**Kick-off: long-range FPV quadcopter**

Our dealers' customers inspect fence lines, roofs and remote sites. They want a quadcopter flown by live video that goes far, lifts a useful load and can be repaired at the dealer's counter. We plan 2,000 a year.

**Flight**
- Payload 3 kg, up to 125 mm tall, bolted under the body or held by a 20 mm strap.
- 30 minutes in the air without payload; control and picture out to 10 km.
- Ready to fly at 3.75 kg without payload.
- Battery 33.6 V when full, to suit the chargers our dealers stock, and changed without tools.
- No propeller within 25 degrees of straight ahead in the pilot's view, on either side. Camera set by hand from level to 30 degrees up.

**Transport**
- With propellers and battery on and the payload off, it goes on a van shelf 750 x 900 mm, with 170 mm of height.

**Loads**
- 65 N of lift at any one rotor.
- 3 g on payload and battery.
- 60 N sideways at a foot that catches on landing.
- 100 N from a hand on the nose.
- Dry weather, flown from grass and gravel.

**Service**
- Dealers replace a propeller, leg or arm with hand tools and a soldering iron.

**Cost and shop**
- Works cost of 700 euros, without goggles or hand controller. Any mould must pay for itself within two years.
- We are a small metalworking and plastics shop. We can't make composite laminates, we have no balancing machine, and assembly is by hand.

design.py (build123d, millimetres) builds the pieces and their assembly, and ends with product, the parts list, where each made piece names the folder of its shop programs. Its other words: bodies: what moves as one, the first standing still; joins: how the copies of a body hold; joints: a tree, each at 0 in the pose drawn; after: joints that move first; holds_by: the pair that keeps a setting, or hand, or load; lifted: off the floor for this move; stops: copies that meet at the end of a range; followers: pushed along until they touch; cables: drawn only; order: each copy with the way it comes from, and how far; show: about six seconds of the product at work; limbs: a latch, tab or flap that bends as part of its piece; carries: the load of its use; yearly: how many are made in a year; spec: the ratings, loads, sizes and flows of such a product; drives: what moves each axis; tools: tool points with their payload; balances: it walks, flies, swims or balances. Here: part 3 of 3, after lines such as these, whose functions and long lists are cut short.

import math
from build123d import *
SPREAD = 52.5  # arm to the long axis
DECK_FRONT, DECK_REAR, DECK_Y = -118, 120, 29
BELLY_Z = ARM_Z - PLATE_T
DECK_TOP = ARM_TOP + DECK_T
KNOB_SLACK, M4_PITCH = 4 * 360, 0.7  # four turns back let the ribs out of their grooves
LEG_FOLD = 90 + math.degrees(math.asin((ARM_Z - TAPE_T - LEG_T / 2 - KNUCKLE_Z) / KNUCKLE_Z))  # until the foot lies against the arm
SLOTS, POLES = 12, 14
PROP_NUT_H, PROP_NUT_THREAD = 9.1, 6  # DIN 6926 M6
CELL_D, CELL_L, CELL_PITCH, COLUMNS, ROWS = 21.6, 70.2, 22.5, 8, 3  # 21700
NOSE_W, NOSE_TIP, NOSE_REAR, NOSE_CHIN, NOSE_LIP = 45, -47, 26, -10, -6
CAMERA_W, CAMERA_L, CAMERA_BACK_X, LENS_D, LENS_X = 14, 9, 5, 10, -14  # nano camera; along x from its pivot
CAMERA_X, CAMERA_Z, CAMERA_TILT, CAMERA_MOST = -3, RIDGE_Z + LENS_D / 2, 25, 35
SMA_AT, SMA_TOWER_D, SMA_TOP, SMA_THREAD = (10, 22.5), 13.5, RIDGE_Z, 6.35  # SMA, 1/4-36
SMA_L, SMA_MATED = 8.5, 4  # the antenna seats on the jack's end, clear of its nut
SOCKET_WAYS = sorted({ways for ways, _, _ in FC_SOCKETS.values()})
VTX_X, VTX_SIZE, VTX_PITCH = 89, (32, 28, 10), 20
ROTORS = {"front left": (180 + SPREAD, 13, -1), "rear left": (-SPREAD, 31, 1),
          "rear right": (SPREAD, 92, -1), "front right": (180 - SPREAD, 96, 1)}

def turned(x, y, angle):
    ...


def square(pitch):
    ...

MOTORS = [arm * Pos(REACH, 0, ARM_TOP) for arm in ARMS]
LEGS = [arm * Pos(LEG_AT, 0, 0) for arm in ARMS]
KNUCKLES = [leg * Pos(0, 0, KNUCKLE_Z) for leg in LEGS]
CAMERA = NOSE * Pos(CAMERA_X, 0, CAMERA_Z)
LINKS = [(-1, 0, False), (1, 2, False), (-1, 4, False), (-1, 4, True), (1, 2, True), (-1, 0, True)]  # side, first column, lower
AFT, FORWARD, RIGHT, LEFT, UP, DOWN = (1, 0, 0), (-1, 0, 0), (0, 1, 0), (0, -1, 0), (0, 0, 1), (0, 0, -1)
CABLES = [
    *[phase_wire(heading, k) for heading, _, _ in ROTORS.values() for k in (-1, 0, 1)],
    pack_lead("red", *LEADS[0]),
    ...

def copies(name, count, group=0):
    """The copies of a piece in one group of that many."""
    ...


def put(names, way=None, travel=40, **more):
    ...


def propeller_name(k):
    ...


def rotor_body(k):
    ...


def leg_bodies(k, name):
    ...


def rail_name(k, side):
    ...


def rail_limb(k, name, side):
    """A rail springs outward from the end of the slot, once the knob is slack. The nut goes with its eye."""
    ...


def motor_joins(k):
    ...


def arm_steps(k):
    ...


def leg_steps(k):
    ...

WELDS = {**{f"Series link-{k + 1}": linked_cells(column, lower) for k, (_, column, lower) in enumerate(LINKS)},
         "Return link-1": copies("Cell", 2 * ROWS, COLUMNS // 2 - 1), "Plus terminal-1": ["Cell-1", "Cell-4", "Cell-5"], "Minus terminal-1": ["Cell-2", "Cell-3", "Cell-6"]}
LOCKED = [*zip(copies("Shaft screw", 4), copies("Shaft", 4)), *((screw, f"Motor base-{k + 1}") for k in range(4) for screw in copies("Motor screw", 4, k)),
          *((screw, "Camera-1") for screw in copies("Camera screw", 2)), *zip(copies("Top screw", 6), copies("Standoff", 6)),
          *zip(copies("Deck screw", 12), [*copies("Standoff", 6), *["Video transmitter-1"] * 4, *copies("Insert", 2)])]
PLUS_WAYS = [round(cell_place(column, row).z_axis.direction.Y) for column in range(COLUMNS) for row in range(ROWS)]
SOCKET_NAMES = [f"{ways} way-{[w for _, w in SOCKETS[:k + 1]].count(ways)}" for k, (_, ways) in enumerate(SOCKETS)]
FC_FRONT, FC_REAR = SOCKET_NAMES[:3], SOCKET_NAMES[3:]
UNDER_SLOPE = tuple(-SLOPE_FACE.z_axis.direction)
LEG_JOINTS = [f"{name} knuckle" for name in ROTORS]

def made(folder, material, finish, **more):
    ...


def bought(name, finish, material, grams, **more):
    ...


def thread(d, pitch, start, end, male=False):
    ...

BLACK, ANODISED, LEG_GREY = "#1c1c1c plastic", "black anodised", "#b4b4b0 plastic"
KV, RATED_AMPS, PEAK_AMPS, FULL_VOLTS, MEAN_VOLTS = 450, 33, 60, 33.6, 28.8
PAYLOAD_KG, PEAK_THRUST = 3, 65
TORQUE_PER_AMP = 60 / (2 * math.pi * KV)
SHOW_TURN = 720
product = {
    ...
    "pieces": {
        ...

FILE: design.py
        "Shaft": made("shaft", "stainless steel 420", "stainless steel"),
        "Shaft washer": made("shaft_washer", "brass C260", "brass"),
        "Propeller CW": made("propeller_cw", "PA6-GF30", "#242424 plastic"),
        "Propeller CCW": made("propeller_ccw", "PA6-GF30", "#242424 plastic"),
        "Speed controller": made("speed_controller", "FR4", "black plastic"),
        "Heat sink": made("heat_sink", "aluminium 6063-T6", ANODISED),
        "Flight controller": made("flight_controller", "FR4", "black plastic"),
        "Series link": made("series_link", "copper", "copper"),
        "Return link": made("return_link", "copper", "copper"),
        "Plus terminal": made("plus_terminal", "copper", "copper"),
        "Minus terminal": made("minus_terminal", "copper", "copper"),
        "Bulkhead": made("bulkhead", "phenolic laminate", "#5a3a22 plastic"),
        "Link insulator": made("link_insulator", "card", "#5a7a5c plastic"),
        "Side liner": made("side_liner", "foam", "black foam"),
        "End liner": made("end_liner", "foam", "black foam"),
        "Battery pad": made("battery_pad", "rubber EPDM", "black rubber"),
        "Stator stack": bought("stator stack 4214, 12 slots, M270-35A laminations, epoxy coated", "#3c463c paint", "electrical steel M270-35A", 68),
        "Coil": bought("enamelled copper wire 1.1, class H, 9 turns", "copper", "copper", 3.7),
        "Magnet": bought("arc magnet N52SH 8 x 15 x 1.2", "nickel", "neodymium", 1.1),
        "Bearing outer ring": {"bought": "BEARING 696"},
        "Bearing inner ring": {"bought": "BEARING 696"},
        "Preload ring": {"bought": "ORING 6x1"},
        "Propeller nut": bought("flanged locknut DIN 6926 M6", "blackened steel", "steel", 4, threads=[thread(6, 1, (0, 0, 0), (0, 0, PROP_NUT_H))]),
        "Arm tape": bought("PVC tape 19 mm, wound on", "#101010 plastic", "PVC", 2.5, flexible=True),
        "Cell": bought("lithium-ion cell 21700, 3.6 V 4.5 Ah 45 A", "#6a6f78 plastic", "steel", 69),
        "Cell ring": bought("self-adhesive fibre-paper ring for a 21700's plus end", "#5a7a5c plastic", "card", 0.1),
        "Cell holder": bought("cell holder for 3 x 8 cells 21700, flame-retardant", BLACK, "PC-ABS", 17),
        "Lead tie": bought("cable tie 2.5 x 100", BLACK, "PA6", 0.1, flexible=True),
        "Plus boot": bought("adhesive-lined heat-shrink 9/3, red", "#d8262c plastic", "PVC", 0.4, flexible=True),
        "Minus boot": bought("adhesive-lined heat-shrink 9/3, black", BLACK, "PVC", 0.4, flexible=True),
        "Pack sleeve": bought("heat-shrink sleeve, PVC, 160 flat", "#1a1a1c plastic", "PVC", 30, flexible=True),
        "Strap": bought("hook-and-loop battery strap 35 x 450 with buckle", "#202020 fabric", "fabric", 14),
        "Buckle": bought("hook-and-loop battery strap 35 x 450 with buckle", "zinc steel", "steel", 2.3),
        "Power inlet": bought("XT90 plug, male, with right-angle cover, 90 A", "#e8b818 plastic", "PA6", 8),
        "Power plug": bought("XT90-S anti-spark plug, female, 90 A", "#e8b818 plastic", "PA6", 8),
        "Plug sheath": bought("sheath for an XT90 plug", "#34383a plastic", "PA6", 0.6),
        "Balance plug": bought("balance plug JST XH 9-way in a grip shell", "#e4e4e4 plastic", "PA6", 3),
        "Plug patch": bought("self-adhesive hook-and-loop tape, both halves", "#202020 fabric", "fabric", 0.2),
        "Capacitor": bought("electrolytic capacitor 1000 uF 50 V, low ESR", BLACK, "aluminium", 5),
        "Thermal pad": bought("soft thermal gap pad 6 W/mK, 76 x 7, 2.5 thick when free", "#8890a0 rubber", "silicone", 4),
        "Grommet": bought("M3 board grommet, 8.5 long when free", "black rubber", "silicone", 0.2),
        **{f"Socket {ways} way": bought(f"socket JST SH {ways}-way", "#e6e0cc plastic", "PA6", 0.1) for ways in SOCKET_WAYS},
        **{f"Plug {ways} way": bought(f"plug JST SH {ways}-way", "white plastic", "PA6", 0.1) for ways in SOCKET_WAYS},
        "Camera": bought("FPV camera, 14 mm nano with brass M2 inserts, 5 V 0.6 W", BLACK, "ABS", 4, threads=[thread(2, 0.4, (0, side * CAMERA_W / 2, 0), (0, side * (CAMERA_W / 2 - 4), 0)) for side in (-1, 1)]),
        "Video transmitter": bought("video transmitter 5.8 GHz with heat sink, 10 V 6 W", ANODISED, "aluminium", 18, threads=[thread(3, 0.5, (x, y, 0), (x, y, 6)) for x, y in square(VTX_PITCH)]),
        "Receiver": bought("control receiver 868/915 MHz, 5 V 0.5 W", BLACK, "FR4", 2),
        "GNSS receiver": bought("GNSS receiver with ceramic patch, 5 V 0.2 W", "#e2dfd0 plastic", "ceramic", 7),
        "Dipole": bought("T dipole antenna 868/915 MHz", BLACK, "TPE", 4),
        "Antenna jack": bought("SMA bulkhead jack, right angle", "gold", "brass", 4, threads=[thread(SMA_THREAD, 25.4 / 36, (0, 0, 0), (0, 0, SMA_L), male=True)]),
        "Jack nut": bought("SMA nut 1/4-36", "gold", "brass", 0.4, threads=[thread(SMA_THREAD, 25.4 / 36, (0, 0, 0), (0, 0, 2))]),
        "Video antenna": bought("stubby antenna 5.8 GHz, SMA", "#1a1c26 plastic", "PC", 5, threads=[thread(SMA_THREAD, 25.4 / 36, (0, 0, 0), (0, 0, SMA_MATED))]),
        "Dowel": {"bought": "ISO2338 4x12"},
        "Root bolt": {"bought": "ISO10642 M3x20", "finish": "zinc steel"},
        "Root nut": {"bought": "ISO10511 M3"},
        "Deck screw": {"bought": "ISO7380 M3x8"},
        "Ear screw": {"bought": "ISO7380 M3x12"},
        "Ear nut": {"bought": "ISO10511 M3"},
        "Top screw": {"bought": "ISO10642 M3x8"},
        "Collar bolt": {"bought": "ISO4762 M3x16", "finish": "zinc steel"},
        "Collar nut": {"bought": "ISO10511 M3"},
        "Leg bolt": {"bought": "ISO4762 M4x35", "finish": "zinc steel"},
        "Leg nut": {"bought": "ISO10511 M4"},
        "Leg knob": bought("fluted press-on knob 15 x 9 for an M4 cap screw", LEG_GREY, "acetal (POM)", 1.3),
        "Motor screw": {"bought": "ISO4762 M4x10"},
        "Shaft screw": {"bought": "ISO7380 M3x6"},
        "Stack screw": {"bought": "ISO7380 M3x28"},
        "Stack nut": {"bought": "ISO4032 M3"},
        "Stack locknut": {"bought": "ISO10511 M3"},
        "Camera screw": {"bought": "ISO4762 M2x6"},
        "Friction ring": bought("rubber washer 8 x 2.2 x 1, 60 Shore A", "black rubber", "rubber EPDM", 0.1),
        "Insert": {"bought": "INSERT M3x4"},
    },
    "bodies": {"frame": ["Deck-1"], **{f"{name} rotor": rotor_body(k) for k, name in enumerate(ROTORS)}, **{body: pieces for k, name in enumerate(ROTORS) for body, pieces in leg_bodies(k, name).items()},
               "camera": ["Camera-1", *copies("Camera screw", 2), *copies("Friction ring", 2)]},
    "joins": [
        *(join for k in range(len(ROTORS)) for join in motor_joins(k)),
        *([knob, bolt, "press"] for knob, bolt in zip(copies("Leg knob", 4), copies("Leg bolt", 4))),  # on the knurl of its head
        *([nut, leg, "glue"] for nut, leg in zip(copies("Leg nut", 4), copies("Leg", 4))),  # epoxy keeps it in its pocket while the knob is slack
        *([strip, cell, "weld"] for strip, cells in WELDS.items() for cell in cells),
        *([ring, cell, "glue"] for ring, cell in zip(copies("Cell ring", COLUMNS * ROWS), copies("Cell", COLUMNS * ROWS))),
        *([cell, holder, "glue"] for cell in copies("Cell", COLUMNS * ROWS) for holder in copies("Cell holder", 2)),
        *(["Bulkhead-1", holder, "glue"] for holder in copies("Cell holder", 2)), *([tie, "Bulkhead-1", "tie"] for tie in copies("Lead tie", 2)),
        *([boot, "End liner-1", "glue"] for boot in ("Plus boot-1", "Minus boot-1")),  # only a seal: each is shrunk onto its lead, whose tie takes the pull
        *([pad, sink, "glue"] for pad, sink in zip(copies("Thermal pad", 2), copies("Heat sink", 2))),
        *([screw, tapped, "glue"] for screw, tapped in LOCKED),  # medium thread lock, which a key undoes
        *([insert, "Nose mount-1", "press"] for insert in copies("Insert", 2)),  # knurled and set in hot
        *([f"Socket {name}", "Flight controller-1", "solder"] for name in SOCKET_NAMES[:-1]), [f"Socket {SOCKET_NAMES[-1]}", "Speed controller-1", "solder"],
        *([f"Plug {name}", f"Socket {name}", "press"] for name in SOCKET_NAMES),  # held by their contacts and two small ribs
        *(join for k in (1, 2) for join in ([f"Link insulator-{k}", f"Series link-{k}", "glue"], [f"Side liner-{k}", f"Link insulator-{k}", "glue"])),
        ["End liner-1", "Side liner-1", "glue"], *([pad, "Battery plate-1", "glue"] for pad in copies("Battery pad", 2)),
        ["Capacitor-1", "Deck-1", "glue"], ["Receiver-1", "Deck-1", "glue"],
        ["GNSS receiver-1", "Nose mount-1", "glue"], ["Dipole-1", "Nose mount-1", "snap"], ["Plug sheath-1", "Power plug-1", "glue"],
        ["Power plug-1", "Power inlet-1", "press"],  # its sprung contacts grip, not the shell
        ["Plug patch-1", "Nose mount-1", "glue"], ["Balance plug-1", "Plug patch-1", "glue"],  # the plug peels off its hook and loop
        *([strap, held, "tie"] for strap in copies("Strap", 2) for held in ("Pack sleeve-1", "Battery plate-1")),  # closed by hook and loop
    ],
    "joints": [
        *({"name": name, "type": "hinge", "on": "frame", "moves": f"{name} rotor", "at": list(place.position), "axis": [0, 0, 1]} for name, place in zip(ROTORS, MOTORS)),
        {"name": "camera tilt", "type": "hinge", "on": "frame", "moves": "camera", "at": list(CAMERA.position), "axis": [0, 1, 0],
         "range": [-CAMERA_TILT, CAMERA_MOST - CAMERA_TILT], "holds_by": ["Friction ring-1", "Nose mount-1"]},
        *({"name": joint, "type": "hinge", "on": "frame", "moves": f"{name} leg", "at": list(place.position), "axis": list(place.y_axis.direction), "range": [0, round(LEG_FOLD, 1)],
           "after": {f"{name} knob": KNOB_SLACK}, "holds_by": [rail_name(k, 1), f"Collar half-{2 * k + 1}"], "lifted": True} for k, (name, joint, place) in enumerate(zip(ROTORS, LEG_JOINTS, KNUCKLES))),
        *({"name": f"{name} knob", "type": "screw", "on": rail_name(k, 1), "moves": f"{name} knob", "at": list(place.position), "axis": list(-place.y_axis.direction),
           "pitch": M4_PITCH, "range": [0, KNOB_SLACK]} for k, (name, place) in enumerate(zip(ROTORS, KNUCKLES))),
    ],
    "limbs": [rail_limb(k, name, side) for k, name in enumerate(ROTORS) for side in (1, -1)],
    "followers": [{"joint": rail_name(k, side), "between": [rail_name(k, side), half], "toward": -1}  # the ribs ride up their flanks as the leg turns
                  for k in range(len(ROTORS)) for side, half in zip((1, -1), copies("Collar half", 2, k))],
    "stops": [
        *({"joint": "camera tilt", "at": tilt - CAMERA_TILT, "between": ["Camera-1", "Nose mount-1"]} for tilt in (0, CAMERA_MOST)),
        *({"joint": joint, "at": fold, "between": pair} for k, joint in enumerate(LEG_JOINTS)
          for fold, pair in ((0, [rail_name(k, 1), f"Collar half-{2 * k + 1}"]), (round(LEG_FOLD, 1), [f"Leg-{k + 1}", f"Arm tape-{k + 1}"]))),
    ],
    "drives": [{"joint": name, "by": [f"Stator stack-{k + 1}", f"Magnet-{k * POLES + 1}"], "rated": round(RATED_AMPS * TORQUE_PER_AMP, 2),
                "peak": round(PEAK_AMPS * TORQUE_PER_AMP, 2), "speed": round(KV * MEAN_VOLTS * 6), "brake": False} for k, name in enumerate(ROTORS)],  # speed without load
    "tools": [{"on": "Belly plate-1", "at": [0, 0, BELLY_Z], "payload_kg": PAYLOAD_KG}],
    "carries": [{"on": ["Belly plate-1"], "newtons": round(3 * 9.81 * PAYLOAD_KG)}, {"on": ["Pack sleeve-1"], "newtons": 55}],  # payload and pack at 3 g
    "balances": True,  # it flies
    "cables": CABLES,
    "order": [
        *(step for k in range(len(ROTORS)) for step in arm_steps(k)),
        {"group": "speed controller", "steps": [put("Speed controller-1"), put(f"Socket {SOCKET_NAMES[-1]}", UP)]},
        {"group": "flight controller", "steps": [put("Flight controller-1"), put([f"Socket {name}" for name in SOCKET_NAMES[:-1]], UP), put(copies("Grommet", 4), UP)]},
        {"group": "camera", "steps": [put("Camera-1"), put("Friction ring-1", LEFT), put("Friction ring-2", RIGHT)]},
        {"group": "nose", "steps": [
            put("Nose mount-1"), put(copies("Insert", 2), DOWN), put("@camera", path=[[2.5, 0, -1.5], [0, 0, -50]]), put("Camera screw-1", LEFT), put("Camera screw-2", RIGHT),
            put("GNSS receiver-1", UNDER_SLOPE), put("Dipole-1", DOWN), put("Antenna jack-1", DOWN), put("Jack nut-1", UP), put("Power inlet-1", DOWN), put("Plug patch-1", UP)]},
        {"group": "power plug", "steps": [put("Power plug-1"), put("Plug sheath-1", UP)]},
        {"group": "pack", "steps": [
            put("Cell holder-1"), put(copies("Cell", COLUMNS * ROWS), RIGHT), put("Cell holder-2", RIGHT), put("Bulkhead-1", FORWARD),
            *(put([ring for ring, way in zip(copies("Cell ring", COLUMNS * ROWS), PLUS_WAYS) if way == side], (0, side, 0)) for side in (-1, 1)),
            *(put([f"Series link-{k + 1}" for k, link in enumerate(LINKS) if link[0] == side], (0, side, 0)) for side in (-1, 1)),
            put(["Return link-1", "Plus terminal-1", "Minus terminal-1"], RIGHT), put(copies("Lead tie", 2), in_place="threaded"),
            put("Link insulator-1", LEFT), put("Link insulator-2", RIGHT), put("Side liner-1", LEFT), put("Side liner-2", RIGHT), put("End liner-1", FORWARD),
            put(["Plus boot-1", "Minus boot-1"], in_place="threaded"), put("Pack sleeve-1", in_place="wound")]},  # boots and sleeve are slid on and shrunk
        put("Deck-1"), put(copies("Stack screw", 4), DOWN), put(copies("Heat sink", 2), UP), put(copies("Stack nut", 4), UP), put(copies("Thermal pad", 2), UP),
        *(put(f"@arm {k + 1}", DOWN, 70) for k in range(len(ROTORS))),
        put("Belly plate-1", DOWN), put(copies("Root bolt", 16), DOWN), put(copies("Root nut", 16), UP),
        *(step for k in range(len(ROTORS)) for step in leg_steps(k)),
        put("@speed controller", UP), put(copies("Stack nut", 4, 1), UP), put("Capacitor-1", UP), put(copies("Arm tape", 4), in_place="wound"),
        put("@flight controller", UP), put(copies("Stack locknut", 4), UP),
        put(["Video transmitter-1", "Receiver-1"], UP), put("@nose", UP), put(copies("Standoff", 6), UP), put(copies("Deck screw", 12), DOWN),
        put(copies("Ear screw", 2), UP), put(copies("Ear nut", 2), DOWN),
        put([f"Plug {name}" for name in FC_FRONT], FORWARD, 10), put([f"Plug {name}" for name in FC_REAR], AFT, 10), put("Video antenna-1", UP),
        put("Battery plate-1", UP), put(copies("Top screw", 6), UP), put(copies("Battery pad", 2), UP), put("@pack", UP, 80),
        put(copies("Buckle", 2), LEFT), put(copies("Strap", 2), in_place="threaded"),  # each buckle comes sewn into its strap
        put([propeller_name(k) for k in range(len(ROTORS))], UP), put(copies("Propeller nut", 4), UP),
        put("Balance plug-1", UP), put("@power plug", UP),  # both come on the pack's leads
    ],
    "show": [
        {"move": {f"{name} knob": KNOB_SLACK for name in ROTORS}, "seconds": 0.3},
        {"move": {"camera tilt": -CAMERA_TILT, **{joint: 90 for joint in LEG_JOINTS}}, "seconds": 0.8},
        {"move": {"camera tilt": CAMERA_MOST - CAMERA_TILT, **{joint: 0 for joint in LEG_JOINTS}}, "seconds": 0.8},
        {"move": {f"{name} knob": 0 for name in ROTORS}, "seconds": 0.3},
        {"move": {name: hand * SHOW_TURN / 2 for name, (_, _, hand) in ROTORS.items()}, "seconds": 1.2},
        {"move": {"camera tilt": 0, **{name: hand * SHOW_TURN * 4 for name, (_, _, hand) in ROTORS.items()}}, "seconds": 3, "steady": True},
    ],
    "spec": {"grams": 3750,
             "volts": FULL_VOLTS, "run_hours": 0.5,
             "loads": [{"on": "Motor base-1", "newtons": PEAK_THRUST, "way": [0, 0, 1]},
                       {"on": "Leg-1", "newtons": 60, "way": [*turned(1, 0, SPREAD), 0], "at": list(LEGS[0].position + Vector(0, 0, 5))},  # a foot catches on landing
                       {"on": "Nose mount-1", "newtons": 100, "way": [0, 0, -1], "at": [DECK_FRONT + NOSE_TIP + 5, 0, DECK_TOP]}]},  # a hand on the nose
}
